We are a consumer brand selling gadget toys for ages eight and up, and our contract manufacturer will build this one.
We need a mini quadcopter that a child steers by moving a wrist unit, which we already have.

1. Volume is 200,000 a year. Aim for a factory cost of USD 14, without wrist unit and packaging.
2. It must lie in our tray pocket, 190 × 190 × 45 mm, with room for fingers at the sides.
3. Ready to fly, it should weigh at most 80 g, to keep knocks harmless.
4. It should hover for 6 minutes (0.1 h) with its lights on, at about 15 W. Down to half charge, full throttle should lift 1.3 times its weight. There is no payload.
5. It runs on 3.7 V. The pack must take our USB charging lead: 4.2 V, two poles at 2 mm pitch.
6. A child changes the pack without tools, yet it stays in when the craft drops 1 m onto a wooden floor.
7. The wrist unit transmits at 2.4 GHz; we want 30 m outdoors. The craft must notice a hand or wall ahead, behind, left and right, and the floor below.
8. Each rotor has a lit guard ring that meets a wall before the blades do. No wires may show from above, and front and rear must be told apart in the air.
9. One power button on top. It must stop the rotors even if the software hangs, and lying face down on a table must not press it.
10. Our repair centre must be able to change a motor.

The maker is a toy contractor with a tool room, plastics presses, electronics assembly and decorating. The usual suppliers of castings, wire and sheet parts, rubber, foam, textiles, fasteners, motors and cells are nearby.

**Design reasoning**

## What 80 g and 15 W allow

At 3.7 V, 15 W is 4 A. A 500 mAh cell used to 80 % gives 0.5 × 0.8 / 4 = 0.1 h, the 6 minutes asked, with nothing spare. A larger cell adds weight, so hover power decides the layout, and large, slow rotors save power.

The tray is 190 mm wide. I leave 10 mm a side for fingers, so the craft is 170 mm square. Four 84 mm rings on an 86 mm square fill that (86 + 84 = 170), with 2 mm between rings. Over each 74 mm opening turns a 68.6 mm propeller.

The other load case is the drop. From 1 m, stopped in 5 mm, everything feels about 200 g. A 15 g battery pack then pushes with 0.015 × 9.81 × 200 = 29.4 N.

## Choices that set the layout

| Choice | Weighed against | Why the other loses |
|---|---|---|
| Brushed 7 mm coreless motor, geared 3:1 | The same motor driving a 68.6 mm propeller directly | It lasts at 0.66 mN m; hover takes about 1.68 |
| | Direct drive of a 46 mm propeller | Ideal hover power rises 68.6/46 = 1.49 times; even without the 15 % gear loss, 5.5 minutes become about 4.3 |
| | Brushless motors | Each needs a three-phase driver, where a brushed one needs one transistor; the USD 14 speaks against it |
| Hollow rings closed by two shells | Open ring with strip and leads tied on | Wires show, and the light has no channel |
| Ring 9 mm high, with a single-walled lip of 5 mm | Hollow ring 14 mm high, to stand above the blades | 5 × 2 walls × 0.9 × 248 mm × 4 rings of ABS adds about 9 g; the lip adds 5 g |
| Shells screwed | Shells welded | No motor could be changed |
| Cell in a case | Bare pouch in a bay | A child would handle and dent the pouch |

The shells part at 22 mm above the floor. The upper one is rings, spokes, webs and canopy in one piece. The lower one is the base that carries the drives, lights and flight board. Walls are 0.9 mm, the least that our presses fill.

The lip on each ring's crown ends 36 mm above the floor, about 1 mm above the blades. Without it, the blade tips run about 2 mm above the crown, and the ring stops walls but not fingers. Toward the canopy the lip is open for 6 mm, where the melt enters the shell.

## From cell to propeller

Each motor stands upright, 6.63 mm inboard of its rotor. An 11-tooth pinion drives a 33-tooth gear, module 0.3. The motor gives 0.57 mN m per ampere above 0.15 A.

| | Needed | Available |
|---|---|---|
| Rotor torque in hover, 10,600 rpm | about 1.68 mN m | 0.57 × (1.3 − 0.15) × 3 × 0.85 = 1.67 mN m, lasting |
| Rotor torque at full throttle, 13,000 rpm | 1.68 × (13,000/10,600)² = 2.5 mN m | 2.7 mN m at 2 A |
| Tooth stress | 0.55 N / (2 × 0.3 × 0.2) ≈ 5 MPa | nylon and acetal teeth bear about 20 MPa lastingly |
| Upper bush | 0.85 N on 1.46 × 2.5 mm = 0.23 MPa at 1 m/s | 0.23 MPa × m/s; oiled sintered bronze bears about 1.8 |
| Cell current, all motors at 2 A | about 8.5 A | 25C × 0.5 Ah = 12.5 A; protection opens at 10 A |

The rotor shaft is 1.46 mm in 1.5 mm bushes. Across 7.9 mm of bearing, that play moves a blade tip by 0.04 × 34.3/7.9 = 0.17 mm, so ball bearings aren't worth their price. An E-clip under the lower bush carries the lift, 0.088 × 9.81 × 1.5/4 = 0.32 N.

The gear's hub rises into the propeller, turns it by two dogs and takes its screw. Drive torque therefore never passes through the shaft. White propellers go in front and black behind. The two hands fit each other's drive, so one or two raised pips on blade and spoke tell them apart.

## Eyes, radio and the stop button

Infrared emitters look out of the four web ends, and a fifth looks down. Five receivers hang from the flight board into the belly, one for each direction. Black rubber hoods keep stray light off them. The aerial is a quarter wave, 31 mm of wire under the canopy.

The button's crown lies 0.2 mm below the canopy's top, so at nominal sizes a table can't press it. A press while flying resets the controller by wire, whatever its program does. Pull-down resistors then stop the motors, and the main switch cuts the cell off as the button is released.

## Pieces, materials and what each process asks

| Pieces | Material | Process | What it asks of the shape |
|---|---|---|---|
| Lower frame | ABS, translucent | Injection moulding | Pod slots look along x and y, so four slides form all eight |
| Upper shell | ABS, translucent | Injection moulding | 1° draft; channels open downward |
| Belly, button, battery case and lid | ABS | Injection moulding | 0.6° draft on sliding fits |
| Propellers | PA6 | Injection moulding | Trailing edge 0.3 mm, which nylon fills |
| Gear | Acetal | Injection moulding | Runs on an unlike plastic |
| Pinion | PA6 | Injection moulding | Chamfered tooth ends |
| Rotor shaft | Stainless steel 420 | Cold formed, hardened, ground | Rolled groove and knurl |
| Feet | Natural rubber | Pressed | Barb strips from the mould |
| Emitter hoods | EPDM | Pressed | Parted at the ears |
| Flight board | FR4 | Four-layer circuit board | One side for each rotor |
| Aerial | Copper | Bent wire | One bend |
| Barometer foam, cell tape | Foam | Die cut | Plain rounded pads |

At 200,000 a year, moulds for every plastic piece pay. Motors, bushes, clips, light strips, infrared parts, plugs, grommets, cell and screws are bought.

## Hiding the leads

Motor leads leave the can's lower end, rise in a duct on the pod's inner side and run through the hollow inboard spoke. A trough with pinching ribs holds them while the shells close. Each light strip is fed through a gap in its fence, and emitter leads follow the webs. All these leads plug into the board, which floats on four grommets.

## Building it, and changing a motor

1. Press bushes and motors, with their pinions, into the frame.
2. Press each gear on its shaft, drop the pair in from above and snap the clip on below.
3. Add feet, light strips, hooded emitters and battery socket.
4. Screw down the board and plug in the leads.
5. Put button and foam into the upper shell, close it, and drive 24 screws from below. Three more hold the belly.
6. Screw on the propellers and slide the pack in.

For a motor change, pack and propellers come off and the 27 screws come out. With the clip off, shaft and gear lift clear of the motor. Once it is unplugged and its pod's foot is out, a pin through the foot's hole pushes the old motor up out of its ribs.

## Against the brief

| Need | Verdict |
|---|---|
| 1. Cost USD 14 | Not costed. Brushed motors, plain bushes and moulded gears serve it; 35 screws a craft work against it. Suppliers' quotes and assembly times must settle it before release |
| 2. Tray 190 × 190 × 45 mm | Met: 170 × 170 × 38 mm |
| 3. 80 g | Missed, at about 88 g: shell and button 31, frame 12, belly 3, battery 15, motors 12, rotors 5, board 4, the rest 6 |
| 4. 6 minutes at 15 W | Missed: 15 W would carry 83 g for 6 minutes. 88 g takes (88/83)^1.5 = 1.09 times the power, which leaves about 5.5 |
| 4. Lift 1.3 times weight at half charge | To be tested; I estimate 1.13 to 1.37, mostly a miss. At 80 g that becomes 1.24 to 1.51; if it still falls short, a stronger motor is needed |
| 5. 3.7 V, charging plug | Met in voltage, poles and pitch; whether the lead's housing fits the keyed plug is to be tested |
| 6. Pack by hand | No tools: two latches, pinched together, with about 5 N on each to clear its 0.7 mm catch. The plug's pull isn't known, so a child must try it |
| 6. Pack stays in a 1 m drop | To be tested: 29.4 N / (2 × 0.7 × 0.8 mm) = 26 MPa on the catches, where ABS yields at about 40. A harder stop could pass that; the catches must then grow |
| 7. 30 m, obstacles | To be tested; all five directions are covered |
| 8. Guard meets a wall first | Met for an upright wall: the ring stands 7.7 mm outside the blade tip. From above, the lip's 1 mm or so loses 0.25 mm to end play and 0.17 mm to tip play; whether the rest covers the blade's bending must be worked out |
| 8. Lit rings, hidden wires, front and rear | Met for lamps, eight a ring, and for leads, which run inside. Whether white and black propellers can be told apart while they spin isn't shown; if not, the front strips need another colour. Whether the leads show as shadows in the lit, translucent ABS is to be tested |
| 9. Stop | To be tested on the board |
| 9. Face down | Met at nominal sizes: the table stops 0.2 mm short of the switch. With real tolerances and the board on soft grommets, to be tested |
| 10. Motor change | Met, but it is a long job |

Three weak spots remain, and all must go before release. The lip keeps fingers from the blade tips at the side, but each rotor is open above, and below between the spokes. A test must show that a blade can't hurt a finger from above, or from below between the spokes. If it can, the rings need grilles there. Hover takes the motor's full lasting 1.3 A. And the excess weight comes from the 0.9 mm walls, so a press that fills thinner walls is the first thing to try. Shell, frame and belly must lose 8 g; at 80 g, hover would take 1.2 A and last the 6 minutes. Whether thinner walls fill and survive the 1 m drop has to be tested. This change is not in the model yet: its walls are still 0.9 mm.

design.py (build123d, millimetres) builds the pieces and their assembly, and ends with product, the parts list, where each made piece names the folder of its shop programs. Its other words: bodies: what moves as one, the first standing still; joins: how the copies of a body hold; joints: a tree, each at 0 in the pose drawn; after: joints that move first; holds_by: the pair that keeps a setting, or hand, or load; flexible: thin and springy; stops: copies that meet at the end of a range; couples: gears, screws, belts and cables; followers: pushed along until they touch; cables: drawn only; order: each copy with the way it comes from, and how far; show: about six seconds of the product at work; comes_out: pulls right out; limbs: a latch, tab or flap that bends as part of its piece; yearly: how many are made in a year; spec: the ratings, loads, sizes and flows of such a product; drives: what moves each axis; balances: it walks, flies, swims or balances. Part 1 of 2:

FILE: design.py
"""Firefly gesture-controlled quadcopter: four geared rotors in lit guard rings, between two moulded shells."""
from functools import cache
from math import acos, asin, atan2, cos, degrees, hypot, pi, radians, sin, sqrt, tan

from build123d import *


# Mouldings in general
WALL = 0.9  # the least that ABS fills
SLIP, NEST = 0.1, 0.2  # play a side on small fits, and between the two shells' rings
DRAFT = 1
FINE_DRAFT = 0.6  # bores, ribs and the battery bay
SHUT_DRAFT = 4  # side openings, where steel shuts on steel
SEAM_Z = 22  # the two shells meet here
PLATE_TOP = SEAM_Z + WALL

# Rotors: place on the square, hand (1 anticlockwise, -1 clockwise) and the first blade's angle from +x
PITCH = 86
REACH = PITCH / sqrt(2)
ROTORS = [(135, -1, 29), (45, 1, 58), (-45, -1, 37), (-135, 1, 10)]

# Guard rings and the webs between them
RING_OUT, RING_IN, RING_TOP = 42, 37, 31
CROWN_OUT, CROWN_IN, SHOULDER_Z = 40.8, 38.7, 29.2
RING_MID = (CROWN_OUT + CROWN_IN) / 2
DIMPLE_D, DIMPLE_DEPTH = 2.4, 0.3
LIP_TOP, LIP_EDGE, LIP_GAP = 36, 0.2, 6  # a lip on the crown tops the blades; its gap leaves room round the dimple
WEB_END, DECK_Z = 57, 29.5
FENCE_IN, FENCE_H, FENCE_GAP = RING_IN + WALL + NEST, 1.2, 12  # carries the light strip
STOP_RIB_ANGLES = (-90, 90)

# Spokes
SPOKE_W, SPOKE_RIDGE_W, SPOKE_EAVES_Z, SPOKE_TOP = 5.8, 3, 25.6, 27.3
SPOKE_ANGLES = (-60, 60, 180)  # from the outward diagonal
TROUGH_W, TROUGH_H, TROUGH_GRIPS = 1.8, 2, (17, 25, 33)  # holds the motor's leads on the inner spoke's floor

# Canopy and power button
TOP_Z = 38
TIP_AT, TIP_R, CANOPY_DRAFT, CANOPY_EDGE_R = 24.3, 2.7, 5, 1.7
FLARE_Z, FLARE_W = 31.3, 3.2
BUTTON_Y, BUTTON_D, BUTTON_PLAY, BUTTON_CROWN = -9, 10, 0.25, 0.3
BUTTON_SUNK = 0.2  # its crown lies under the canopy's top, so that a flat surface can't press it
GUIDE_Z, BUTTON_FLANGE_D, STEM_D = 31.6, 11.6, 2.2
BUTTON_FLOAT = 0.5  # lost motion above the switch, so that no tolerance can hold it pressed

# Gear housings and motor pods
HOUSING_R, LOBE_R, HOUSING_TOP, HOUSING_BOTTOM = 7, 5.3, 28, 17
MOUTH_R, MOUTH_LOBE_R, HOUSING_EDGE_R = 5.1, 3.4, 1.1
HOUSING_FLOOR_Z = 21.5
POD_R, POD_EDGE_R, FOOT_D, FOOT_H = 4.7, 2, 5.6, 1.3
POD_FLOOR_Z, FOOT_STEM_D, FOOT_BARB_D, FOOT_BARB_H = 2.3, 2.6, 3.3, 1
SLOT_W, SLOT_H, SLOT_Z, SLOT_ASIDE = 1, 4.6, 10.5, 0.7
DUCT_W, DUCT_OUT, DUCT_Z = 4.2, 7.1, 14
GROOVE_W, GROOVE_OUT, GROOVE_Z = 2, 4.55, 3.4  # way of the motor leads
POD_BORE_R, LEDGE_R, CRUSH_RIB_R, CRUSH_RIB_L, CRUSH = 3.68, 3, 0.3, 14.4, 0.045
TOE_AT, TOE_BACK, TOE_Z, TOE_TOP = 2.6, 0.6, 22.5, 24  # two toes of the upper shell keep each motor down
TOWER_R, TOWER_Z, TOWER_BORE = 2.5, 16, 2

# Drive
MODULE, PINION_TEETH, GEAR_TEETH, SHIFT, BACKLASH, PRESSURE_ANGLE = 0.3, 11, 33, 0.25, 0.07, 20
CENTRES = MODULE * (PINION_TEETH + GEAR_TEETH) / 2 + 0.03  # the mesh runs free and stays unbroken 0.1 either way
MOTOR_D, MOTOR_L, MOTOR_SHAFT_D, MOTOR_SHAFT_L, MOTOR_Z = 7, 16, 1, 4, 22.4  # 716 coreless motor
PINION_Z, PINION_H, PINION_LEAD_IN, PRESS = 23.3, 3.5, 0.6, 0.05  # pinion and gear are pressed onto knurls until their bores bottom
BUSH_BORE, BUSH_D, BUSH_L, BUSH_FLANGE_D, BUSH_FLANGE_H, SEAT_D = 1.5, 3, 2, 3.6, 0.5, 3.06
SHAFT_D, KNURL_D, KNURL_L = 1.46, 1.35, 4.5
CLIP_BORE, CLIP_D, CLIP_T, CLIP_GROOVE_W, CLIP_LAND = 1.2, 2.9, 0.3, 0.34, 0.7  # E-clip DIN 6799 1.2
END_PLAY = 0.25
GEAR_Z = PLATE_TOP + BUSH_FLANGE_H
SHAFT_Z = TOWER_Z - BUSH_FLANGE_H - END_PLAY
TEETH_Z, TEETH_H, GEAR_BOSS_D, GEAR_RIM_D, GEAR_WEB = 23.7, 2, 3.2, 7.4, 1.1
SPIGOT_D, SPIGOT_TOP, SPIGOT_CONE, HUB_PLAY, DOG_W, DOG_H = 3.05, 33, 0.3, 0.16, 1.2, 1.2
GEAR_TOP = TEETH_Z + TEETH_H

# Propellers
PROP_R, HUB_D, HUB_TOP, HUB_WAIST_Z = 34.3, 5.1, 35.2, 32.3
HUB_Z = GEAR_TOP + 0.3  # clear of the gear's face, so that the screw clamps on the spigot's cone alone
HUB_SEAT_Z = SPIGOT_TOP + SLIP + WALL
BLADES, LEAD_EDGE, LEAD_Z = 3, 2.3, 34.6
# Aerofoils: radius, width seen from above, pitch angle, thickness
AEROFOILS = [(1.4, 4, 20, 1.1), (8.9, 10, 27, 1), (PROP_R, 5.3, 16, 0.7)]
CAMBER, NOSE, TRAIL_T = 0.06, 0.35, 0.3  # rise over chord, nose radius over thickness, trailing edge
TIP_ROUNDING = [(1.4, 0), (0.4, 0.35), (0, 1.1)]  # so far from the tip, both edges stand so far back
PIP_AT, PIP_D, PIP_H, PIP_PITCH = 11, 0.9, 0.2, 1.6

# Thread-forming screws
SCREW_D, SCREW_HEAD_D, SCREW_HEAD_H, PILOT_D, CLEAR_D, BOSS_D = 1.4, 2.7, 1.16, 1.1, 1.6, 3.2
SHORT_SCREW, LONG_SCREW, PILOT_L = 4, 5, 3.6
THIN_HEAD_D, THIN_HEAD_H, WASHER_HEAD_D, WASHER_T = 2.5, 0.5, 4.4, 0.3
POD_SCREW_AT, PAD_H, PAD_L = 9.2, 1.3, 3.5  # two screws beside each pod
SPOKE_SCREW_AT, RIM_SCREW_AT = 36.2, (RING_OUT + RING_IN) / 2  # three screws close each ring
WEB_SCREW_AT, CUP_PLAY, CUP_H = 41, 0.15, 2.4  # a cup on the frame pilots each web's boss and keeps the leads from under it
SIDE_SCREW_AT, NOSE_SCREW_AT = (18.3, 7.9), 31  # the belly's screws

# Lights and infrared heads
STRIP_R, STRIP_T, STRIP_H, STRIP_GAP, LAMPS = FENCE_IN + WALL, 0.2, 3, 6, 8  # its ends lie beside the rim's screw
STRIP_NECK_H = 0.8  # the motor's leads cross it here
EYE_Z, EYE_D, EYE_PROUD = 25.5, 5, 0.3
EYE_NOTCH_W, EYE_EAR_W, EYE_EAR_T, HOOD_GRIP, HOOD_BACK = 6, 7.4, 1, 0.2, 0.8
LED_D, LED_FLANGE_D, LED_FLANGE_H, LED_H, LED_LEAD, LEAD_PITCH = 3, 3.8, 1, 5.2, 2.5, 2.54  # 3 mm LED
LED_AT = WEB_END + EYE_PROUD - LED_H
RECEIVER_L, RECEIVER_W, RECEIVER_T, RECEIVER_LENS_R, LEG_W, LEG_T = 6.95, 5, 2.8, 2, 0.5, 0.4  # TSOP38238
LENS_ALONG, LEG_BACK = 4.4, 1.2  # from the end that its legs leave to the lens, and from its back to the legs
# Each lug of the belly holds a receiver that looks sideways, and one that looks back (right) or ahead (left);
# under them lie the floor's emitter (right) and its receiver (left)
RECEIVER_TOP, SIDE_RECEIVER_AT, END_RECEIVER_AT, WINDOW_D = 24, 22.7, (18.8, -LEAD_PITCH / 2), 4.6
FLOOR_RECEIVER_AT, FLOOR_RECEIVER_Z, FLOOR_LED_AT, FLOOR_LED_Z = 15.6, 13.4, (19.4, 0.8), 16.1

# Belly and battery
BELLY_W, BELLY_FRONT, BELLY_Z, BELLY_CORNER_R, BELLY_EDGE_R = 30.2, 20.3, 8.5, 3.3, 1.5
BELLY_REAR, REAR_DRAFT = -17, 3
TAB_Y, TAB_L, TAB_H = -10.5, 3, 2  # a tab on each wall enters the frame, and keeps the bay's open end from spreading
LUG_W, LUG_OUT, LUG_Z, NOSE_W, NOSE_OUT = 9, 25.7, 12.3, 10.2, 28.1
EAR_W, EAR_T, VENT_W, VENT_L, VENT_PITCH, VENT_ROWS_APART = 5, 1.3, 2.6, 11, 5.5, 15
HATCH_W, HATCH_AT = 7, 8.5  # air reaches the board through four hatches; the bars between them lead the melt to the spokes
SPRUE_HOLE_D = 3  # where the lower frame's sprue is drilled out
CELL_W, CELL_L, CELL_T, CELL_BOARD_L, CELL_SWELL = 25, 32, 8, 4, 0.7  # 802530 pouch cell with its protection board
TAPE_W, TAPE_L, TAPE_T = 18, 22, 0.5  # foam tape under the cell
CASE_W, CASE_FRONT, CASE_REAR, CASE_CORNER_R, CASE_Z = 28, 19.1, -17.9, 2.2, BELLY_Z + WALL
CASE_L, CASE_Y = CASE_FRONT - CASE_REAR, (CASE_FRONT + CASE_REAR) / 2
CELL_Y, CELL_Z = CASE_REAR + WALL + 0.5 + CELL_L / 2, CASE_Z + WALL + TAPE_T
LID_Z = CELL_Z + CELL_T + CELL_SWELL
LID_T, STEP_W, STEP_H = 1.1, 0.9, 0.4
LEAD_IN_L, CHIN_H, BEVEL_L, BEVEL_H = 2.4, 1.2, 0.7, 0.4  # ramps on the case's chin and the rails, bevels on the lid's nose and the bay's floor
RAIL_Z, RAIL_L = LID_Z + LID_T + 0.3, 30
POWER_Z, POWER_PLUG_W, POWER_PLUG_H, POWER_PLUG_END, POWER_PITCH = 15.8, 6.2, 3.4, 25.4, 2  # 2 mm battery plug
PLUG_NECK_W, PLUG_BACK = 5, 16.8
POWER_SOCKET_W, POWER_SOCKET_Y, POWER_SOCKET_L, POWER_SOCKET_Z, POWER_LEAD_Y = 8, 21.9, 5, 13.3, 23.7  # it hangs in the frame by its flange
FLANGE_OUT, FLANGE_T, KEEPER_Y = 0.7, 0.8, 26.9  # a rib of the upper shell keeps the flange down
# Thumb and finger pinch the pack's two latches together, which frees their barbs, and draw it out by them
LATCH_X, LATCH_T, LATCH_END, LATCH_H, LATCH_SWING = 4.2, 1.3, -32, 8.2, 4.6
LATCH_ROOT = CASE_REAR - 0.5
GRIP_RIB_AT, GRIP_RIB_R = (-25.5, -27.5, -29.5, -31.5), 0.5
BARB_Y, BARB_L, BARB_TOP, CATCH, LATCH_PLAY = -31.3, 2.6, SEAM_Z - 0.3, 0.7, 0.3
TOOTH_W, TOOTH_LAND, TOOTH_RAMP = 1.6, 0.8, 3.2

# Flight board: a square that stands on its corner, with a side to each rotor and an ear to each post
BOARD_W, BOARD_T, BOARD_EAR_W, BOARD_NOOK_R, BOARD_Z, BOARD_TURN = 32, 0.8, 7.4, 1.2, 24.7, 45
BOARD_TOP = BOARD_Z + BOARD_T
POSTS_AT, POST_D, POST_SHOULDER_D = (29.6, 18.9), 2.9, 5  # at the sides, and in front and behind
DAMPER_D, DAMPER_HOLE_D, DAMPER_LIP, DAMPER_SQUEEZE = 5.4, 4, 0.9, 0.15  # each lip is squeezed when the screw seats on its post
POST_TOP = BOARD_TOP + DAMPER_LIP - DAMPER_SQUEEZE
WAY_PITCH, PIN_D, PIN_HOLE_D, PIN_ROW = 1.25, 0.32, 0.5, 11.5  # Molex PicoBlade 53048 and 51021
SOCKET_FRONT, SOCKET_BACK, SOCKET_H, PLUG_OUT = 4.5, 1, 3.5, 1.2
MOTOR_SOCKET_AT, LIGHT_SOCKET_AT = -3.1, 3.6  # along the board's side
INLET_AT, INLET_W, INLET_L, INLET_H, INLET_PIN_D = (-0.6, 13.9), 5.4, 3.4, 3.4, 0.8  # 2 mm power header
POWER_HOLE_D, LEG_HOLE_D, LEG_TAIL = 1, 0.8, 0.5
SWITCH_L, SWITCH_W, SWITCH_BODY_H, SWITCH_H, SWITCH_TRAVEL = 4.2, 3.2, 1.8, 2.5, 0.15  # PTS810
AERIAL_AT, AERIAL_TURN, AERIAL_D, AERIAL_L, AERIAL_RISE, AERIAL_BEND_R = (-9, -1.5), 22, 0.6, 31, 10, 2  # quarter wave at 2.4 GHz
BAROMETER_AT, BAROMETER_H, FOAM_W, FOAM_H, FOAM_CORNER_R = (6.5, -6.5), 0.95, 5, 5, 0.5
FOAM_Z = BOARD_TOP + BAROMETER_H - 0.3  # the foam is stuck to a tube of the canopy; its bare face presses on the barometer's lid
WIRE_D, MOTOR_WIRE_D, POWER_WIRE_D = 0.6, 0.7, 1.2  # 30, 28 and 24 AWG

UP = (Align.CENTER, Align.CENTER, Align.MIN)
DOWN = (Align.CENTER, Align.CENTER, Align.MAX)


def lean(height, angle=DRAFT):
    return height * tan(radians(angle))


def polar(radius, angle):
    return radius * cos(radians(angle)), radius * sin(radians(angle))


def level(z):
    return Plane.XY.offset(z)


# A ring's own frame has its rotor on z and +x pointing away from the body; a web's has +x along the web.
RINGS = [Location((*polar(REACH, at), 0), at) for at, _, _ in ROTORS]
SIDES = [Location((0, 0, 0), at) for at, _, _ in ROTORS]
WEBS = [Location((0, 0, 0), at + 45) for at, _, _ in ROTORS]
POD_SCREWS = [Location((*polar(POD_SCREW_AT, a), 0), a) for a in SPOKE_ANGLES[:2]]
RING_SCREWS = [*(Location((*polar(SPOKE_SCREW_AT, a), 0), a) for a in SPOKE_ANGLES[:2]), Location((RIM_SCREW_AT, 0, 0))]
WEB_SCREWS = [web * Pos(WEB_SCREW_AT, 0) for web in WEBS]
RIGHT, LEFT = LUGS = [Location((0, 0, 0), a) for a in (0, 180)]
BELLY_SCREWS = [*(lug * Pos(*SIDE_SCREW_AT) for lug in LUGS), Pos(0, NOSE_SCREW_AT)]
POSTS = [web * Pos(POSTS_AT[k % 2], 0) for k, web in enumerate(WEBS)]
BOARD = Location((0, 0, BOARD_Z), BOARD_TURN)
RECEIVERS = [lug * place for lug in LUGS for place in (Pos(SIDE_RECEIVER_AT, 0), Location((*END_RECEIVER_AT, 0), -90))]  # each looks along its x
FLOOR_LENS_AT = FLOOR_RECEIVER_AT + LEG_BACK + LENS_ALONG
FOAM = Location((0, 0, 0), BOARD_TURN) * Pos(*BAROMETER_AT, FOAM_Z)


def turned(*points):
    """A body of revolution about z, from its (radius, height) outline."""
    with BuildPart() as body:
        with BuildSketch(Plane.XZ):
            Polygon(*points, align=None)
        revolve(axis=Axis.Z)
    return body.part


def pear(z, radius, lobe_radius):
    """Plan of a gear housing: a circle round the rotor, run tangent into a smaller one round the motor."""
    a = 90 + degrees(asin((radius - lobe_radius) / CENTRES))
    (x, y), (lx, ly) = polar(radius, a), polar(lobe_radius, a)
    with BuildSketch(level(z)) as plan:
        with BuildLine():
            ThreePointArc((x, -y), (radius, 0), (x, y))
            Line((x, y), (lx - CENTRES, ly))
            ThreePointArc((lx - CENTRES, ly), (-CENTRES - lobe_radius, 0), (lx - CENTRES, -ly))
            Line((lx - CENTRES, -ly), (x, -y))
        make_face()
    return plan.sketch


def diamond(z, tip_radius):
    """Plan of the canopy: four hollow sides, concentric with the rings, between four round tips."""
    a = degrees(atan2(PITCH / 2, PITCH / 2 - TIP_AT))
    side_radius = hypot(PITCH / 2, PITCH / 2 - TIP_AT) - tip_radius
    x, y = polar(tip_radius, a)
    x += TIP_AT
    with BuildSketch(level(z)) as plan:
        with BuildLine():
            for quarter in range(4):
                at = lambda *p: Vector(*p).rotate(Axis.Z, 90 * quarter)
                ThreePointArc(at(x, -y), at(TIP_AT + tip_radius, 0), at(x, y))
                ThreePointArc(at(x, y), at(*polar(REACH - side_radius, 45)), at(y, x))
        make_face()
    return plan.sketch


def open_ring(z, radius, width, inner_gap=0):
    """Plan of a thin ring that is open at the rim's screw, and may be toward the body."""
    with BuildSketch(level(z)) as plan:
        Circle(radius + width)
        Circle(radius, mode=Mode.SUBTRACT)
        Rectangle(2 * radius, STRIP_GAP, align=(Align.MIN, Align.CENTER), mode=Mode.SUBTRACT)
        if inner_gap:
            Rectangle(2 * radius, inner_gap, align=(Align.MAX, Align.CENTER), mode=Mode.SUBTRACT)
    return plan.sketch


def pips(hand):
    """Places along x of the marks that tell the hand."""
    return [(PIP_AT + k * PIP_PITCH, 0) for k in range(2 if hand > 0 else 1)]


def ring_section(inset):
    rise = SHOULDER_Z - SEAM_Z
    return turned((RING_IN + inset, SEAM_Z), (RING_OUT - inset, SEAM_Z),
                  (RING_OUT - inset - lean(rise), SHOULDER_Z - inset / 3), (CROWN_OUT - inset / 2, RING_TOP - inset),
                  (CROWN_IN + inset / 2, RING_TOP - inset), (RING_IN + inset + lean(rise), SHOULDER_Z - inset / 3))


def crown_lip():
    """A single wall on the ring's crown that keeps fingers from the blade tips."""
    half, root_z = WALL / 2, RING_TOP - WALL / 2
    root = half + lean(LIP_TOP - root_z)
    with BuildPart() as lip:
        add(turned((RING_MID - root, root_z), (RING_MID + root, root_z), (RING_MID + half, LIP_TOP - LIP_EDGE), (RING_MID + half - LIP_EDGE, LIP_TOP),
                   (RING_MID - half + LIP_EDGE, LIP_TOP), (RING_MID - half, LIP_TOP - LIP_EDGE)))
        with Locations((-RING_MID, 0, root_z - 1)):
            Box(LIP_GAP, LIP_GAP, TOP_Z - root_z, align=UP, mode=Mode.SUBTRACT)
    return lip.part


def spoke(inset):
    """A spoke along x, with its roofed top; with an inset, the channel inside it."""
    foot, ridge = SPOKE_W / 2 - inset, SPOKE_RIDGE_W / 2 - inset / 2
    eaves = foot - lean(SPOKE_EAVES_Z - SEAM_Z)
    start, end = MOUTH_R + 0.2 - inset, RING_IN + WALL / 2 + inset
    with BuildPart() as bar:
        with BuildSketch(Plane.YZ.offset(start)) as section:
            Polygon((-foot, SEAM_Z), (foot, SEAM_Z), (eaves, SPOKE_EAVES_Z - inset / 2), (ridge, SPOKE_TOP - inset),
                    (-ridge, SPOKE_TOP - inset), (-eaves, SPOKE_EAVES_Z - inset / 2), align=None)
            fillet([v for v in section.vertices() if v.Y > PLATE_TOP], 1.5 - inset)
        extrude(amount=end - start)
    return bar.part


def spoke_places():
    return [Location((0, 0, 0), a) for a in SPOKE_ANGLES]


def deck(inset, ring_radius):
    """The body and its four webs, out to the middle of the rings."""
    with BuildPart() as slab:
        with BuildSketch(level(SEAM_Z)):
            Rectangle(2 * (WEB_END - inset), 2 * (WEB_END - inset))
        extrude(amount=DECK_Z - inset - SEAM_Z, taper=DRAFT)
        with Locations(*RINGS):
            Cylinder(ring_radius, TOP_Z, align=UP, mode=Mode.SUBTRACT)
    return slab.part


def canopy(inset):
    foot_z = FLARE_Z - 1
    with BuildPart() as hood:
        extrude(diamond(foot_z - inset, TIP_R - inset + lean(inset, CANOPY_DRAFT)), amount=TOP_Z - foot_z, taper=CANOPY_DRAFT)
        fillet(hood.edges().group_by(Axis.Z)[-1], CANOPY_EDGE_R - inset)
        loft([diamond(DECK_Z - 0.2 - inset, TIP_R + FLARE_W - inset / 2), diamond(FLARE_Z + 0.3 - inset, TIP_R - 0.5 - inset / 2 - inset / 3)], ruled=True)
    return hood.part


@cache
def guard_skin():
    """One ring with its spokes and the upper half of the gear housing, as seen from outside."""
    with BuildPart() as guard:
        extrude(pear(SEAM_Z, HOUSING_R, LOBE_R), amount=HOUSING_TOP - SEAM_Z, taper=DRAFT)
        fillet(guard.edges().group_by(Axis.Z)[-1], HOUSING_EDGE_R)
        with Locations(*spoke_places()):
            add(spoke(0))
        add(ring_section(0))
        add(crown_lip())
        with Locations((-RING_MID, 0, RING_TOP)):
            Cone(DIMPLE_D / 2 - DIMPLE_DEPTH, DIMPLE_D / 2, DIMPLE_DEPTH, align=DOWN, mode=Mode.SUBTRACT)
    return guard.part


@cache
def guard_room():
    """The light channel, the spokes' channels and the room of the gears, less their bosses and ribs."""
    with BuildPart() as room:
        extrude(pear(SEAM_Z, HOUSING_R - WALL, LOBE_R - WALL), amount=HOUSING_TOP - WALL - SEAM_Z, taper=DRAFT)
        with Locations(*spoke_places()):
            add(spoke(WALL))
        add(ring_section(WALL))
        with BuildSketch(level(PLATE_TOP)):
            with Locations(*POD_SCREWS, *RING_SCREWS[:2]):
                Rectangle(BOSS_D, SPOKE_W - WALL)
        extrude(amount=SPOKE_TOP - PLATE_TOP, taper=-FINE_DRAFT, mode=Mode.SUBTRACT)
        with BuildSketch(level(PLATE_TOP)):
            with Locations(RING_SCREWS[2]):
                Rectangle(RING_OUT - RING_IN - WALL, BOSS_D - 0.2)
        extrude(amount=RING_TOP - PLATE_TOP, taper=-FINE_DRAFT, mode=Mode.SUBTRACT)
        with BuildSketch(level(TOE_Z)):
            with Locations((-CENTRES - TOE_BACK, 0)):
                Rectangle(WALL + SLIP, 2 * LOBE_R)
                Rectangle(2 * WALL, 2 * TOE_AT, mode=Mode.SUBTRACT)
        extrude(amount=HOUSING_TOP - TOE_Z, taper=-FINE_DRAFT, mode=Mode.SUBTRACT)
        extrude(pear(TOE_TOP, MOUTH_R, MOUTH_LOBE_R), amount=HOUSING_TOP - TOE_TOP)
        with Locations(*[screw * Pos(0, 0, PLATE_TOP) for screw in POD_SCREWS + RING_SCREWS[:2]]):
            Cylinder(PILOT_D / 2, PILOT_L, align=UP)
        with Locations(RING_SCREWS[2] * Pos(0, 0, PLATE_TOP)):  # cored up to the crown, against sink
            Cone(PILOT_D / 2 + 0.03, PILOT_D / 2 - 0.05, RING_TOP - WALL - PLATE_TOP, align=UP)
        for a in STOP_RIB_ANGLES:  # the lower frame's rim lies against these
            with BuildSketch(level(PLATE_TOP)):
                with Locations(Location((*polar(RING_OUT - WALL, a), 0), a)):
                    Rectangle(1.6, WALL)
            extrude(amount=RING_TOP - PLATE_TOP, taper=-FINE_DRAFT, mode=Mode.SUBTRACT)
    return room.part


def eye_outline(play):
    """The lower part of the opening in a web's end, which the lower frame's tongue fills."""
    half, flare = EYE_NOTCH_W / 2 - play, lean(EYE_Z - SEAM_Z, SHUT_DRAFT)
    return (-half - flare, SEAM_Z), (half + flare, SEAM_Z), (half, EYE_Z - play), (-half, EYE_Z - play)


def eye_notch():
    """The opening for an infrared head. It runs right through the wall, and its outer end leans."""
    crown = EYE_Z + EYE_D / 2
    with BuildPart() as notch:
        with BuildSketch(Plane.YZ.offset(WEB_END - WALL - 0.4)):
            Polygon(*eye_outline(0), align=None)
            with Locations((0, EYE_Z)):
                Circle(EYE_D / 2)
        extrude(amount=3 * WALL)
        split(bisect_by=Plane((WEB_END, 0, crown), z_dir=(-1, 0, -lean(1, SHUT_DRAFT))))
    return notch.part


@cache
def body_room():
    """The room in the body, webs and canopy, less what hangs from its roof."""
    with BuildPart() as room:
        add(deck(WALL, RING_MID - 0.2))
        add(canopy(WALL))
        with Locations(*[screw * Pos(0, 0, PLATE_TOP) for screw in WEB_SCREWS + BELLY_SCREWS]):
            Cone(BOSS_D / 2 - SLIP, BOSS_D / 2, RING_TOP - PLATE_TOP, align=UP, mode=Mode.SUBTRACT)
            Cylinder(PILOT_D / 2, LONG_SCREW, align=UP)
        with BuildSketch(level(PLATE_TOP + FLANGE_T)):  # keeps the battery socket down
            with Locations((0, KEEPER_Y)):
                Rectangle(BOSS_D, WALL)
        extrude(amount=RING_TOP - PLATE_TOP, taper=-FINE_DRAFT, mode=Mode.SUBTRACT)
        with Locations(FOAM * Pos(0, 0, FOAM_H)):  # carries the barometer's foam
            height, radius = TOP_Z - WALL - FOAM_Z - FOAM_H, FOAM_W / 2 - 0.3
            add(turned((radius - WALL, 0), (radius, 0), (radius + lean(height, FINE_DRAFT), height), (radius - WALL - lean(height, FINE_DRAFT), height)), mode=Mode.SUBTRACT)
    return room.part


def guide_r(z):
    """The bore that guides the button."""
    return BUTTON_D / 2 + lean(TOP_Z - z, FINE_DRAFT)


@cache
def make_upper_shell():
    with BuildPart() as shell:
        add(deck(0, RING_MID))
        add(canopy(0))
        with Locations(*RINGS):
            add(guard_skin())
        with Locations(*RINGS):
            add(guard_room(), mode=Mode.SUBTRACT)
        add(body_room(), mode=Mode.SUBTRACT)
        with Locations(*WEBS):
            add(eye_notch(), mode=Mode.SUBTRACT)
        with Locations((0, BUTTON_Y, GUIDE_Z)):
            Cone(guide_r(GUIDE_Z) + WALL - SLIP, guide_r(GUIDE_Z) + WALL, TOP_Z - WALL / 2 - GUIDE_Z, align=UP)
            Cone(guide_r(GUIDE_Z), guide_r(TOP_Z), TOP_Z - GUIDE_Z, align=UP, mode=Mode.SUBTRACT)
    return shell.part


def pod_bore():
    """The motor's bore with its ledge, and the groove and duct in which its leads rise; the motor is on z."""
    ledge_z = MOTOR_Z - MOTOR_L
    with BuildPart() as bore:
        add(turned((0, POD_FLOOR_Z), (LEDGE_R - 0.3, POD_FLOOR_Z), (LEDGE_R, ledge_z),
                   (POD_BORE_R - lean(SEAM_Z - ledge_z, FINE_DRAFT), ledge_z), (POD_BORE_R, SEAM_Z), (0, SEAM_Z)))
        for out, wide, floor in ((GROOVE_OUT, GROOVE_W, GROOVE_Z), (DUCT_OUT - WALL - 0.15, DUCT_W - 2 * WALL - 0.3, DUCT_Z + WALL)):
            with BuildSketch(level(floor)):
                Rectangle(out, wide, align=(Align.MAX, Align.CENTER))
            extrude(amount=SEAM_Z - floor, taper=-FINE_DRAFT)
    return bore.part


def slot_places():
    """The pod's two cooling slots look outward along the product's x and y; the motor is on z."""
    return [Rot(0, 0, side * 45) * Pos(2, -side * SLOT_ASIDE, SLOT_Z) for side in (-1, 1)]


def pod_slot():
    with BuildPart() as slot:
        with BuildSketch(Plane.YZ):
            SlotOverall(SLOT_H, SLOT_W, rotation=90)
        extrude(amount=POD_R)
    return slot.part


@cache
def motor_pod():
    """The lower half of a gear housing, with the bearing tower and the motor's pod."""
    motor = Location((-CENTRES, 0, 0))
    ledge_z = MOTOR_Z - MOTOR_L
    with BuildPart() as sleeve:
        with Locations((0, 0, FOOT_H)):
            Cone(POD_R - lean(SEAM_Z - FOOT_H, FINE_DRAFT), POD_R, SEAM_Z - FOOT_H, align=UP)
        fillet(sleeve.edges().group_by(Axis.Z)[0], POD_EDGE_R)
        for out, wide, bottom in ((GROOVE_OUT + WALL + 0.2, GROOVE_W + 2 * WALL + 0.4, GROOVE_Z - WALL), (DUCT_OUT, DUCT_W + 0.2, DUCT_Z)):
            with BuildSketch(level(SEAM_Z)) as rib:
                Rectangle(out, wide, align=(Align.MAX, Align.CENTER))
                fillet(rib.vertices().group_by(Axis.X)[0], WALL)
            extrude(amount=bottom - SEAM_Z, taper=FINE_DRAFT)
    with BuildPart() as pod:
        extrude(pear(SEAM_Z, HOUSING_R, LOBE_R), amount=HOUSING_BOTTOM - SEAM_Z, taper=DRAFT)
        fillet(pod.edges().group_by(Axis.Z)[0], 0.4)
        with Locations((0, 0, HOUSING_BOTTOM)):
            Cone(HOUSING_R - WALL - 0.1, HOUSING_R - WALL - 0.2, HOUSING_FLOOR_Z - HOUSING_BOTTOM, align=UP, mode=Mode.SUBTRACT)
        with Locations((0, 0, TOWER_Z)):
            Cone(TOWER_R - 0.1, TOWER_R, SEAM_Z - TOWER_Z, align=UP)
        with Locations(motor):
            add(sleeve.part)
            add(pod_bore(), mode=Mode.SUBTRACT)
            Cylinder(FOOT_STEM_D / 2, GROOVE_Z, align=UP, mode=Mode.SUBTRACT)
            with Locations(*slot_places()):
                add(pod_slot(), mode=Mode.SUBTRACT)
        for a in (55, 135, -135, -55):  # crush ribs grip the motor's can from end to end
            x, y = polar(MOTOR_D / 2 - CRUSH + CRUSH_RIB_R, a)
            with Locations((x - CENTRES, y, ledge_z)):
                add(turned((0, 0), (CRUSH_RIB_R, 0), (CRUSH_RIB_R, CRUSH_RIB_L), (CRUSH_RIB_R / 3, CRUSH_RIB_L + 1), (0, CRUSH_RIB_L + 1)))
    return pod.part


@cache
def guard_floor():
    """What closes one ring, its spokes and its gear housing from below, with the pod."""
    inset, seat_r = WALL + NEST, SEAT_D / 2
    floor_w = SPOKE_W - 2 * inset
    with BuildPart() as floor:
        with BuildSketch(level(SEAM_Z)):
            Circle(RING_OUT - inset)
            Circle(FENCE_IN, mode=Mode.SUBTRACT)
            with Locations(*spoke_places()):
                Rectangle(RING_MID, floor_w, align=(Align.MIN, Align.CENTER))
            Circle(HOUSING_R - inset)
            with Locations((-CENTRES, 0)):  # room for the motor and its leads
                Circle(POD_BORE_R + 0.3, mode=Mode.SUBTRACT)
                Rectangle(DUCT_OUT - WALL, SPOKE_W, align=(Align.MAX, Align.CENTER), mode=Mode.SUBTRACT)
        extrude(amount=WALL)
        extrude(open_ring(PLATE_TOP, FENCE_IN, WALL, FENCE_GAP), amount=FENCE_H)
        with BuildSketch(level(PLATE_TOP)):  # trough, with ribs that pinch the two leads
            start = CENTRES + DUCT_OUT - WALL
            with Locations((-start, 0)):
                Rectangle(RING_IN - start, floor_w, align=(Align.MAX, Align.CENTER))
                Rectangle(RING_IN - start, TROUGH_W, align=(Align.MAX, Align.CENTER), mode=Mode.SUBTRACT)
            with Locations(*[(-at, side * (MOTOR_WIRE_D + 0.45)) for at in TROUGH_GRIPS for side in (-1, 1)]):
                Circle(0.45)
        extrude(amount=TROUGH_H)
        with BuildSketch(level(SEAM_Z)):  # pads that tie the spokes into the pod
            for place, root in zip(spoke_places(), (HOUSING_R, HOUSING_R, CENTRES + DUCT_OUT)):
                with Locations(place * Pos(root - 0.7, 0)):
                    RectangleRounded(PAD_L + (POD_SCREW_AT - root if root < POD_SCREW_AT else 0), floor_w, 0.6, align=(Align.MIN, Align.CENTER))
        extrude(amount=-PAD_H)
        add(motor_pod())
        add(turned((0, TOWER_Z), (seat_r + 0.2, TOWER_Z), (seat_r, TOWER_Z + 0.3), (seat_r, TOWER_Z + BUSH_L + 0.2), (TOWER_BORE / 2, TOWER_Z + BUSH_L + 0.2),
                   (TOWER_BORE / 2, PLATE_TOP - BUSH_L - 0.2), (seat_r, PLATE_TOP - BUSH_L - 0.2), (seat_r, PLATE_TOP - 0.3), (seat_r + 0.2, PLATE_TOP), (0, PLATE_TOP)),
            mode=Mode.SUBTRACT)
        for z in (TOWER_Z + 0.4, PLATE_TOP - BUSH_L - 0.2):  # crush ribs centre and grip the bushes
            with Locations((0, 0, z)):
                with PolarLocations(BUSH_D / 2 - CRUSH + CRUSH_RIB_R, 6):
                    Cylinder(CRUSH_RIB_R, BUSH_L - 0.2, align=UP)
        with Locations(*[screw * Pos(0, 0, SEAM_Z) for screw in POD_SCREWS]):
            Hole(CLEAR_D / 2, 2 * PAD_H)
        with Locations(*[screw * Pos(0, 0, SEAM_Z) for screw in RING_SCREWS]):
            Hole(CLEAR_D / 2, 2 * WALL)
    return floor.part


def belly_tabs(play):
    with BuildSketch(level(SEAM_Z)) as plan:
        with Locations((0, TAB_Y)):
            with GridLocations(BELLY_W - WALL, 0, 2, 1):
                Rectangle(WALL + 2 * play, TAB_L + 2 * play)
    return plan.sketch


def catch_tooth(side):
    """Hangs from the rear web: square toward the barb, and ramped from behind, for the barb and for the lid's nose."""
    face_y, inner = BARB_Y - LATCH_PLAY, LATCH_X + LATCH_T / 2 - CATCH
    knee_y, ramp_y = face_y - TOOTH_LAND, face_y - TOOTH_LAND - TOOTH_RAMP
    end_y, outer, mouth = ramp_y - LEAD_IN_L, inner + TOOTH_W, inner + CATCH + 0.3
    with BuildPart() as tooth:
        with BuildSketch(level(SEAM_Z)):
            outline = [(side * x, y) for x, y in ((inner, face_y), (inner, knee_y), (mouth, ramp_y), (mouth, end_y), (outer, end_y), (outer, face_y))]
            Polygon(*outline[::side], align=None)
        extrude(amount=RAIL_Z - SEAM_Z)
        split(bisect_by=Plane((0, ramp_y, RAIL_Z), z_dir=(0, SEAM_Z - RAIL_Z - 0.2, LEAD_IN_L)))
    return tooth.part


@cache
def make_lower_frame():
    inset, cup_r = WALL + SLIP, BOSS_D / 2 - SLIP + CUP_PLAY
    with BuildPart() as frame:
        with BuildSketch(level(SEAM_Z)):
            Rectangle(2 * (WEB_END - inset), 2 * (WEB_END - inset))
            with Locations(*RINGS):
                Circle(RING_MID, mode=Mode.SUBTRACT)
            with PolarLocations(HATCH_AT, 4):
                RectangleRounded(HATCH_W, HATCH_W, 2, rotation=45, mode=Mode.SUBTRACT)
            Circle(SPRUE_HOLE_D / 2, mode=Mode.SUBTRACT)
            with Locations(*LUGS):  # the infrared parts pass through here, with the board
                with Locations((BELLY_W / 2 - 0.2, 0)):
                    RectangleRounded(LUG_OUT - WALL - BELLY_W / 2 + 0.2, LUG_W - 2 * WALL, 0.4, align=(Align.MIN, Align.CENTER), mode=Mode.SUBTRACT)
            with Locations(*[place * Pos(RECEIVER_T - LEG_BACK, 0) for place in RECEIVERS]):
                Circle(WINDOW_D / 2 + 0.2, mode=Mode.SUBTRACT)
            with Locations((0, POWER_SOCKET_Y + POWER_SOCKET_L / 2)):
                Rectangle(POWER_SOCKET_W + SLIP, POWER_SOCKET_L + SLIP, mode=Mode.SUBTRACT)
        extrude(amount=WALL)
        with Locations(*RINGS):
            add(guard_floor())
        extrude(belly_tabs(SLIP), amount=WALL, mode=Mode.SUBTRACT)
        with Locations(*[ring * Rot(0, 0, 180) * Pos(x + PIP_AT, y, SEAM_Z) for ring, (_, hand, _) in zip(RINGS, ROTORS) for x, y in pips(hand)]):
            Cone(PIP_D / 2 - PIP_H, PIP_D / 2, PIP_H, align=DOWN)
        for web in WEBS:  # tongue that cradles the infrared head
            with BuildSketch(Plane(web * Plane.YZ.offset(WEB_END - inset - SLIP).location)):
                Polygon(*eye_outline(SLIP), align=None)
                with Locations((0, EYE_Z)):
                    Circle(EYE_D / 2, mode=Mode.SUBTRACT)
            extrude(amount=inset)
        with Locations(*[web * Pos(LED_AT - HOOD_BACK, 0, PLATE_TOP) for web in WEBS]):  # a rib behind the hood, and a post before each of its ears
            Box(WALL, LED_FLANGE_D, EYE_Z - 0.6 - PLATE_TOP, align=(Align.MAX, Align.CENTER, Align.MIN))
            with Locations((EYE_EAR_T + SLIP, 0)):
                with GridLocations(0, EYE_EAR_W - 1, 1, 2):
                    Box(WALL + 0.3, 1.1, EYE_Z + 0.2 - PLATE_TOP, align=(Align.MIN, Align.CENTER, Align.MIN))
        with Locations(*[post * Pos(0, 0, PLATE_TOP) for post in POSTS]):
            shoulder, top = BOARD_Z - DAMPER_LIP + DAMPER_SQUEEZE - PLATE_TOP, POST_TOP - PLATE_TOP
            add(turned((0, 0), (POST_SHOULDER_D / 2 + lean(shoulder), 0), (POST_SHOULDER_D / 2, shoulder), (POST_D / 2, shoulder),
                       (POST_D / 2 - lean(top - shoulder, FINE_DRAFT), top - 0.3), (POST_D / 2 - 0.3, top), (0, top)))
            with Locations((0, 0, top)):
                Cone(PILOT_D / 2 - lean(top, FINE_DRAFT) / 2, PILOT_D / 2 + lean(top, FINE_DRAFT) * 0.75, top + WALL, align=DOWN, mode=Mode.SUBTRACT)
        with Locations(*[screw * Pos(0, 0, PLATE_TOP) for screw in (*WEB_SCREWS, BELLY_SCREWS[2])]):
            add(turned((cup_r, 0), (cup_r + WALL + 2 * lean(CUP_H), 0), (cup_r + WALL + lean(CUP_H), CUP_H), (cup_r + 0.4, CUP_H), (cup_r + lean(CUP_H), CUP_H - 0.6)))
        with Locations(*[screw * Pos(0, 0, SEAM_Z) for screw in WEB_SCREWS + BELLY_SCREWS]):
            Hole(CLEAR_D / 2, 2 * WALL)
        for side in (-1, 1):  # rails over the battery, which also pilot the belly's walls
            with BuildSketch(Plane.YZ.offset(side * (BELLY_W / 2 - WALL - SLIP - WALL / 2))):
                Polygon((-RAIL_L / 2, SEAM_Z), (-RAIL_L / 2 + 2 * LEAD_IN_L, RAIL_Z), (RAIL_L / 2, RAIL_Z), (RAIL_L / 2, SEAM_Z), align=None)
            extrude(amount=WALL / 2, both=True)
            add(catch_tooth(side))
    return frame.part


def bay(inset):
    """The battery bay, drawn on past its open rear end."""
    with BuildPart() as box:
        with BuildSketch(level(SEAM_Z)):
            RectangleRounded(BELLY_W - 2 * inset, 2 * (BELLY_FRONT - inset), BELLY_CORNER_R - inset)
        extrude(amount=BELLY_Z + inset - SEAM_Z, taper=FINE_DRAFT)
        fillet(box.edges().group_by(Axis.Z)[0], BELLY_EDGE_R - inset)
    return box.part


def lug(width, start, end, inset):
    with BuildPart() as box:
        with BuildSketch(level(SEAM_Z)) as plan:
            with Locations(((start + end - inset) / 2, 0)):
                Rectangle(end - inset - start, width - 2 * inset)
            fillet(plan.vertices().group_by(Axis.X)[-1], 1.2 - inset)
        extrude(amount=LUG_Z + inset - SEAM_Z, taper=FINE_DRAFT)
    return box.part


def lens_notch():
    """Opens a lug's wall before a receiver, from under its lens up to the rim."""
    sill = RECEIVER_TOP - LENS_ALONG - WINDOW_D / 2
    with BuildPart() as notch:
        with BuildSketch(level(sill)):
            with Locations((RECEIVER_T - LEG_BACK, 0)):
                Rectangle(RECEIVER_LENS_R, WINDOW_D, align=(Align.MIN, Align.CENTER))
        extrude(amount=SEAM_Z + 1 - sill, taper=-SHUT_DRAFT)
    return notch.part


@cache
def make_belly():
    nose, (x, y) = Location((0, 0, 0), 90), SIDE_SCREW_AT
    with BuildPart() as belly:
        add(bay(0))
        with Locations(*LUGS):
            add(lug(LUG_W, BELLY_W / 2 - 2, LUG_OUT, 0))
        with Locations(nose):
            add(lug(NOSE_W, BELLY_FRONT - 2, NOSE_OUT, 0))
        with BuildSketch(level(SEAM_Z)):  # an ear in a corner beside each lug, and one on the nose
            with Locations(*LUGS):
                RectangleRounded(x + EAR_W / 2, y + EAR_W / 2, EAR_W / 2, align=(Align.MIN, Align.MIN))
            with Locations(nose * Pos(NOSE_SCREW_AT - EAR_W / 2, 0)):
                SlotCenterToCenter(EAR_W, EAR_W + 1)
            with Locations(*BELLY_SCREWS):
                Circle(CLEAR_D / 2, mode=Mode.SUBTRACT)
        extrude(amount=-EAR_T)
        add(bay(WALL), mode=Mode.SUBTRACT)
        extrude(belly_tabs(0), amount=TAB_H, taper=FINE_DRAFT)
        with Locations(*LUGS):
            add(lug(LUG_W, BELLY_W / 2 - 0.05, LUG_OUT, WALL), mode=Mode.SUBTRACT)
        with Locations(*RECEIVERS):
            add(lens_notch(), mode=Mode.SUBTRACT)
        with Locations(LEFT * Pos(FLOOR_LENS_AT, 0, LUG_Z)):
            Hole(WINDOW_D / 2, 2 * WALL)
        with Locations(RIGHT * Pos(*FLOOR_LED_AT, LUG_Z)):
            Hole(EYE_D / 2 + NEST, 2 * WALL)
        with Locations(nose):
            add(lug(NOSE_W, POWER_SOCKET_Y - NEST, NOSE_OUT, WALL), mode=Mode.SUBTRACT)
        with BuildSketch(level(LUG_Z + WALL)):  # way in for the battery's plug
            with Locations((0, BELLY_FRONT)):
                Rectangle(POWER_PLUG_W + 0.6, 4 * WALL)
        extrude(amount=SEAM_Z - LUG_Z, taper=-FINE_DRAFT, mode=Mode.SUBTRACT)
        with BuildSketch(level(BELLY_Z)):
            with GridLocations(VENT_PITCH, VENT_ROWS_APART, 4, 2):
                SlotOverall(VENT_L, VENT_W, rotation=90)
        extrude(amount=WALL, mode=Mode.SUBTRACT)
        with BuildSketch(Plane.YZ):  # the floor's lead-in
            Polygon((BELLY_REAR, CASE_Z - BEVEL_H), (BELLY_REAR + BEVEL_L, CASE_Z), (BELLY_REAR, CASE_Z), align=None)
        extrude(amount=BELLY_W / 2 - 2 * BELLY_EDGE_R, both=True, mode=Mode.SUBTRACT)
        split(bisect_by=Plane((0, BELLY_REAR, BELLY_Z), z_dir=(0, 1, -lean(1, REAR_DRAFT))))
    return belly.part


def latch():
    """The pack's right latch: a ribbed leaf with a barb on its upper edge, and a heel that meets the other's to end their swing."""
    inner, outer = LATCH_X - LATCH_T / 2, LATCH_X + LATCH_T / 2
    heel = lean(LATCH_ROOT - LATCH_END, LATCH_SWING) + 0.05
    with BuildPart() as leaf:
        with BuildSketch(level(LID_Z)) as plan:
            Polygon((inner - 0.5, CASE_REAR + 0.4), (inner - 0.5, CASE_REAR), (inner, LATCH_ROOT), (inner, LATCH_END + LATCH_T), (heel, LATCH_END + LATCH_T), (heel, LATCH_END),
                    (outer, LATCH_END), (outer, LATCH_ROOT), (outer + 0.5, CASE_REAR), (outer + 0.5, CASE_REAR + 0.4), align=None)
        extrude(amount=-LATCH_H, taper=FINE_DRAFT)
        with Locations(*[(outer - 0.1, y, LID_Z) for y in GRIP_RIB_AT]):
            Cone(GRIP_RIB_R - lean(LATCH_H), GRIP_RIB_R, LATCH_H, align=DOWN)
        with BuildSketch(level(LID_Z)):
            Polygon((inner, BARB_Y), (outer, BARB_Y), (outer, BARB_Y + BARB_L - 0.8), (outer - 0.4, BARB_Y + BARB_L), (inner, BARB_Y + BARB_L), align=None)
        extrude(amount=BARB_TOP - LID_Z)
    return leaf.part


def plug_notch():
    """Opens the case's front wall for the plug's neck, and runs right through it."""
    sill = POWER_Z - POWER_PLUG_H / 2
    with BuildPart() as notch:
        with BuildSketch(level(sill)):
            with Locations((0, CASE_FRONT - WALL / 2)):
                Rectangle(PLUG_NECK_W, 2 * WALL)
        extrude(amount=LID_Z + 1 - sill, taper=-SHUT_DRAFT)
    return notch.part


@cache
def make_battery_case():
    with BuildPart() as case:
        for inset, mode in ((0, Mode.ADD), (WALL, Mode.SUBTRACT)):
            with BuildPart(mode=mode) as tub:
                with BuildSketch(level(LID_Z)):
                    with Locations((0, CASE_Y)):
                        RectangleRounded(CASE_W - 2 * inset, CASE_L - 2 * inset, CASE_CORNER_R - inset)
                extrude(amount=CASE_Z + inset - LID_Z, taper=FINE_DRAFT)
                if not inset:
                    fillet(tub.edges().group_by(Axis.Z)[0], BELLY_EDGE_R - WALL + SLIP)
                split(bisect_by=Plane((0, CASE_FRONT - LEAD_IN_L - inset / 4, CASE_Z + inset), z_dir=(0, -CHIN_H, LEAD_IN_L)))
        add(latch())
        add(latch().mirror(Plane.YZ))
        add(plug_notch(), mode=Mode.SUBTRACT)
    return case.part


@cache
def make_battery_lid():
    with BuildPart() as lid:
        with BuildSketch(level(LID_Z)):
            with Locations((0, CASE_Y)):
                RectangleRounded(CASE_W, CASE_L, CASE_CORNER_R)
        extrude(amount=LID_T)
        split(bisect_by=Plane((0, CASE_FRONT - BEVEL_L, LID_Z + LID_T), z_dir=(0, -BEVEL_H, -BEVEL_L)))
        with BuildSketch(level(LID_Z)):  # step that centres the lid for welding
            with Locations((0, CASE_Y)):
                for inset, mode in ((WALL + SLIP, Mode.ADD), (WALL + SLIP + STEP_W, Mode.SUBTRACT)):
                    RectangleRounded(CASE_W - 2 * inset, CASE_L - 2 * inset, CASE_CORNER_R - WALL, mode=mode)
        extrude(amount=-STEP_H)
        with Locations((0, CASE_FRONT, LID_Z)):  # closes the notch over the plug
            Box(PLUG_NECK_W, WALL + 0.3, LID_Z - POWER_Z - POWER_PLUG_H / 2 - SLIP, align=(Align.CENTER, Align.MAX, Align.MAX))
    return lid.part


@cache
def make_cell_tape():
    with BuildPart() as tape:
        with BuildSketch():
            RectangleRounded(TAPE_W, TAPE_L, FOAM_CORNER_R)
        extrude(amount=TAPE_T)
    return tape.part


@cache
def make_button():
    stem_z, rim_z, flange_top = BOARD_TOP + SWITCH_H, TOP_Z - BUTTON_SUNK - BUTTON_CROWN, GUIDE_Z - BUTTON_FLOAT
    r, foot_r = (guide_r(z) - BUTTON_PLAY / 2 for z in (rim_z, flange_top))
    flange_z = flange_top - WALL
    with BuildPart() as button:
        with BuildSketch(Plane.XZ):
            with BuildLine():
                Polyline((r, rim_z), (foot_r, flange_top), (BUTTON_FLANGE_D / 2, flange_top), (BUTTON_FLANGE_D / 2, flange_z), (foot_r - WALL, flange_z),
                         (r - WALL - SLIP, rim_z - WALL), (STEM_D / 2, rim_z - WALL + 0.2), (STEM_D / 2 - 0.2, stem_z), (0, stem_z), (0, rim_z + BUTTON_CROWN))
                TangentArc((0, rim_z + BUTTON_CROWN), (r, rim_z), tangent=(1, 0))
            make_face()
        revolve(axis=Axis.Z)
    return button.part

def teeth(z, count, shift):
    """An involute spur gear's outline, with one tooth on +x."""
    pitch_r = MODULE * count / 2
    alpha = radians(PRESSURE_ANGLE)
    base_r, tip_r, root_r = pitch_r * cos(alpha), pitch_r + MODULE * (1 + shift), pitch_r - MODULE * (1.25 - shift)
    involute = lambda a: tan(a) - a
    thickness = MODULE * (pi / 2 + 2 * shift * tan(alpha)) - BACKLASH / 2
    half = lambda r: degrees(thickness / (2 * pitch_r) + involute(alpha) - involute(acos(min(base_r / r, 1))))
    start_r = max(base_r, root_r)
    flank = [start_r, (start_r + tip_r) / 2, tip_r]
    with BuildSketch(level(z)) as wheel:
        with BuildLine():
            for k in range(count):
                a, step = 360 * k / count, 360 / count
                for side in (-1, 1):
                    ThreePointArc(*[polar(r, a + side * half(r)) for r in flank])
                    if root_r < start_r:
                        Line(polar(root_r, a + side * half(root_r)), polar(start_r, a + side * half(root_r)))
                Line(polar(tip_r, a - half(tip_r)), polar(tip_r, a + half(tip_r)))
                Line(polar(root_r, a + half(root_r)), polar(root_r, a + step - half(root_r)))
        make_face()
    return wheel.sketch


SPIGOT_END_R = SPIGOT_D / 2 - lean(SPIGOT_TOP - SPIGOT_CONE - GEAR_TOP, FINE_DRAFT)


@cache
def make_gear():
    """The rotor's gear: the cone on its spigot centres the propeller under the screw, and two dogs drive the hub."""
    bore_r = (KNURL_D - PRESS) / 2
    with BuildPart() as gear:
        extrude(teeth(TEETH_Z, GEAR_TEETH, -SHIFT), amount=TEETH_H)
        with Locations((0, 0, TEETH_Z)):
            Cylinder(GEAR_RIM_D / 2, TEETH_H - GEAR_WEB, align=UP, mode=Mode.SUBTRACT)
        with Locations((0, 0, GEAR_Z)):
            Cylinder(GEAR_BOSS_D / 2, GEAR_TOP - GEAR_Z, align=UP)
        add(turned((0, GEAR_TOP), (SPIGOT_D / 2, GEAR_TOP), (SPIGOT_END_R, SPIGOT_TOP - SPIGOT_CONE), (SPIGOT_END_R - SPIGOT_CONE, SPIGOT_TOP), (0, SPIGOT_TOP)))
        with Locations((0, 0, GEAR_TOP)):
            Box(HUB_D - 0.2, DOG_W, HUB_Z + DOG_H - GEAR_TOP, align=UP)
        add(turned((0, GEAR_Z), (bore_r + 0.13, GEAR_Z), (bore_r, GEAR_Z + 0.3), (bore_r, GEAR_Z + KNURL_L), (0, GEAR_Z + KNURL_L)), mode=Mode.SUBTRACT)
        with Locations((0, 0, SPIGOT_TOP)):
            Cylinder(PILOT_D / 2, SHORT_SCREW - 0.2, align=DOWN, mode=Mode.SUBTRACT)
    return gear.part


@cache
def make_pinion():
    """The upper ends of its teeth are chamfered, so that the gear finds the mesh as it is dropped in."""
    bore_r, stop = (MOTOR_SHAFT_D - PRESS) / 2, MOTOR_Z + MOTOR_SHAFT_L - PINION_Z
    tip_r = MODULE * (PINION_TEETH / 2 + 1 + SHIFT)
    with BuildPart() as pinion:
        extrude(teeth(0, PINION_TEETH, SHIFT), amount=PINION_H)
        add(turned((tip_r + SLIP, PINION_H - PINION_LEAD_IN - SLIP), (tip_r + SLIP, PINION_H), (tip_r - PINION_LEAD_IN, PINION_H)), mode=Mode.SUBTRACT)
        add(turned((0, 0), (bore_r + 0.12, 0), (bore_r, 0.3), (bore_r, stop), (bore_r - 0.2, stop), (bore_r - 0.2, PINION_H), (0, PINION_H)), mode=Mode.SUBTRACT)
    return pinion.part


@cache
def make_rotor_shaft():
    """It drops through the bushes with its gear on, and an E-clip in its groove bears the lift."""
    shoulder, radius, groove_z = GEAR_Z - SHAFT_Z, SHAFT_D / 2, -CLIP_T
    end = groove_z - CLIP_LAND
    with BuildPart() as shaft:
        add(turned((0, end), (radius - 0.15, end), (radius, end + 0.2), (radius, shoulder - 0.1), (KNURL_D / 2, shoulder + 0.2), (KNURL_D / 2, shoulder + KNURL_L - 0.3),
                   (KNURL_D / 2 - 0.15, shoulder + KNURL_L), (0, shoulder + KNURL_L)))
        with Locations((0, 0, groove_z)):
            add(turned((CLIP_BORE / 2, 0), (SHAFT_D, 0), (SHAFT_D, CLIP_GROOVE_W), (CLIP_BORE / 2, CLIP_GROOVE_W)), mode=Mode.SUBTRACT)
    return shaft.part


def blade_row(radius):
    """Width, drop from leading to trailing edge, and thickness of a blade: these run straight from one aerofoil to the next."""
    inner, outer = AEROFOILS[:2] if radius < AEROFOILS[1][0] else AEROFOILS[1:]
    share = (radius - inner[0]) / (outer[0] - inner[0])
    return [a + (b - a) * share for a, b in zip(*[(width, lean(width, angle), thickness) for _, width, angle, thickness in (inner, outer)])]


def mean_line(radius, back=0):
    """Points (across, height) of an anticlockwise blade's camber line: its leading edge, its middle and its trailing edge."""
    width, drop, _ = blade_row(radius)
    at = lambda s: (LEAD_EDGE - s * width + 4 * CAMBER * s * (1 - s) * -drop, LEAD_Z - s * drop + 4 * CAMBER * s * (1 - s) * width)
    return [at(s) for s in (back / width, 0.5, 1 - back / width)]


def aerofoil(radius, back=0):
    """A round nose, and two arcs that close toward a thin trailing edge."""
    thickness = blade_row(radius)[2] - back / 8
    (y0, z0), (y1, z1), (y2, z2) = mean_line(radius, back)
    nose = NOSE * thickness
    behind = z0 + (z1 - z0) / (y0 - y1) * nose / 3
    with BuildSketch(Plane.YZ.offset(radius)) as section:
        with BuildLine():
            ThreePointArc((y0 - nose, behind + nose), (y0, z0), (y0 - nose, behind - nose))
            for side in (1, -1):
                ThreePointArc((y0 - nose, behind + side * nose), (y1, z1 + side * thickness / 2), (y2, z2 + side * TRAIL_T / 2))
            Line((y2, z2 - TRAIL_T / 2), (y2, z2 + TRAIL_T / 2))
        make_face()
    return section.sketch


BLADE_STATIONS = [*((row[0], 0) for row in AEROFOILS[:2]), *((PROP_R - short, back) for short, back in TIP_ROUNDING)]


@cache
def blade():
    with BuildPart() as vane:
        loft([aerofoil(*station) for station in BLADE_STATIONS], ruled=True)
    return vane.part


def propeller(hand):
    play, ceiling = HUB_PLAY / 2, SPIGOT_TOP + SLIP
    with BuildPart() as rotor:
        add(turned((0, HUB_Z), (HUB_D / 2 - lean(HUB_WAIST_Z - HUB_Z, FINE_DRAFT), HUB_Z), (HUB_D / 2, HUB_WAIST_Z), (HUB_D / 2, HUB_TOP), (0, HUB_TOP)))
        fillet(rotor.edges().group_by(Axis.Z)[-1], 0.3)
        with PolarLocations(0, BLADES):
            add(blade())
        for radius, _ in pips(hand):
            y, z = mean_line(radius)[1]
            with Locations((radius, y, z + blade_row(radius)[2] / 2 + PIP_H - PIP_D / 2)):
                Sphere(PIP_D / 2)
        add(turned((0, HUB_Z), (SPIGOT_D / 2 + play, HUB_Z), (SPIGOT_END_R + play, SPIGOT_TOP - SPIGOT_CONE - play),
                   (SPIGOT_END_R - SPIGOT_CONE - SLIP, ceiling), (0, ceiling)), mode=Mode.SUBTRACT)
        with Locations((0, 0, HUB_Z)):
            Box(2 * HUB_D, DOG_W + 2 * SLIP, DOG_H + 0.3, align=UP, mode=Mode.SUBTRACT)
        with Locations((0, 0, HUB_TOP)):
            CounterBoreHole(CLEAR_D / 2, SCREW_HEAD_D / 2 + SLIP, HUB_TOP - HUB_SEAT_Z)
        if hand < 0:
            mirror(about=Plane.XZ, mode=Mode.REPLACE)
    return rotor.part


@cache
def make_anticlockwise_propeller():
    return propeller(1)


@cache
def make_clockwise_propeller():
    return propeller(-1)


@cache
def make_foot():
    with BuildPart() as foot:
        Cylinder(FOOT_D / 2, FOOT_H, align=UP)
        fillet(foot.edges().group_by(Axis.Z)[0], FOOT_H - 0.3)
        add(turned((0, FOOT_H), (FOOT_STEM_D / 2, FOOT_H), (FOOT_STEM_D / 2, POD_FLOOR_Z), (FOOT_BARB_D / 2, POD_FLOOR_Z), (FOOT_BARB_D / 2, POD_FLOOR_Z + 0.25),
                   (FOOT_STEM_D / 2 - 0.3, POD_FLOOR_Z + FOOT_BARB_H), (0, POD_FLOOR_Z + FOOT_BARB_H)))
    return foot.part


@cache
def make_emitter_hood():
    """A black rubber cup that closes round the emitter's side and back, so that light leaves only at its mouth."""
    with BuildPart() as hood:
        with Locations((0, 0, -HOOD_BACK)):
            Cylinder(EYE_D / 2, HOOD_BACK + LED_H, align=UP)
        fillet(hood.edges().group_by(Axis.Z)[-1], 0.3)
        with BuildSketch(level(-HOOD_BACK)):
            RectangleRounded(EYE_EAR_W, EYE_D - 1, 0.6)
        extrude(amount=EYE_EAR_T)
        Cylinder((LED_FLANGE_D - HOOD_GRIP) / 2, LED_H, align=UP, mode=Mode.SUBTRACT)
        with GridLocations(LEAD_PITCH, 0, 2, 1):
            Hole(LEG_W / 2 + 0.05, HOOD_BACK)
    return hood.part


def on_board(x, y):
    """A place in the product's plan, in the board's own coordinates."""
    p = Vector(x, y).rotate(Axis.Z, -BOARD_TURN)
    return p.X, p.Y


def ways(count, middle=0):
    return [middle + (k - (count - 1) / 2) * WAY_PITCH for k in range(count)]


def row(place, count, pitch):
    """Holes in the board for legs that stand in a row along the y of a place."""
    return [on_board(*tuple((place * Pos(0, (k - (count - 1) / 2) * pitch)).position)[:2]) for k in range(count)]


BOARD_SCREWS = [on_board(post.position.X, post.position.Y) for post in POSTS]
POWER_PADS = row(Location((*INLET_AT, 0), 90), 2, POWER_PITCH)
RECEIVER_PADS = [*(row(place, 3, -LEAD_PITCH) for place in RECEIVERS), row(LEFT * Pos(FLOOR_RECEIVER_AT, 0), 3, LEAD_PITCH)]  # output, ground, supply
FLOOR_LED_PADS = row(Location((*FLOOR_LED_AT, 0), 90), 2, LEAD_PITCH)
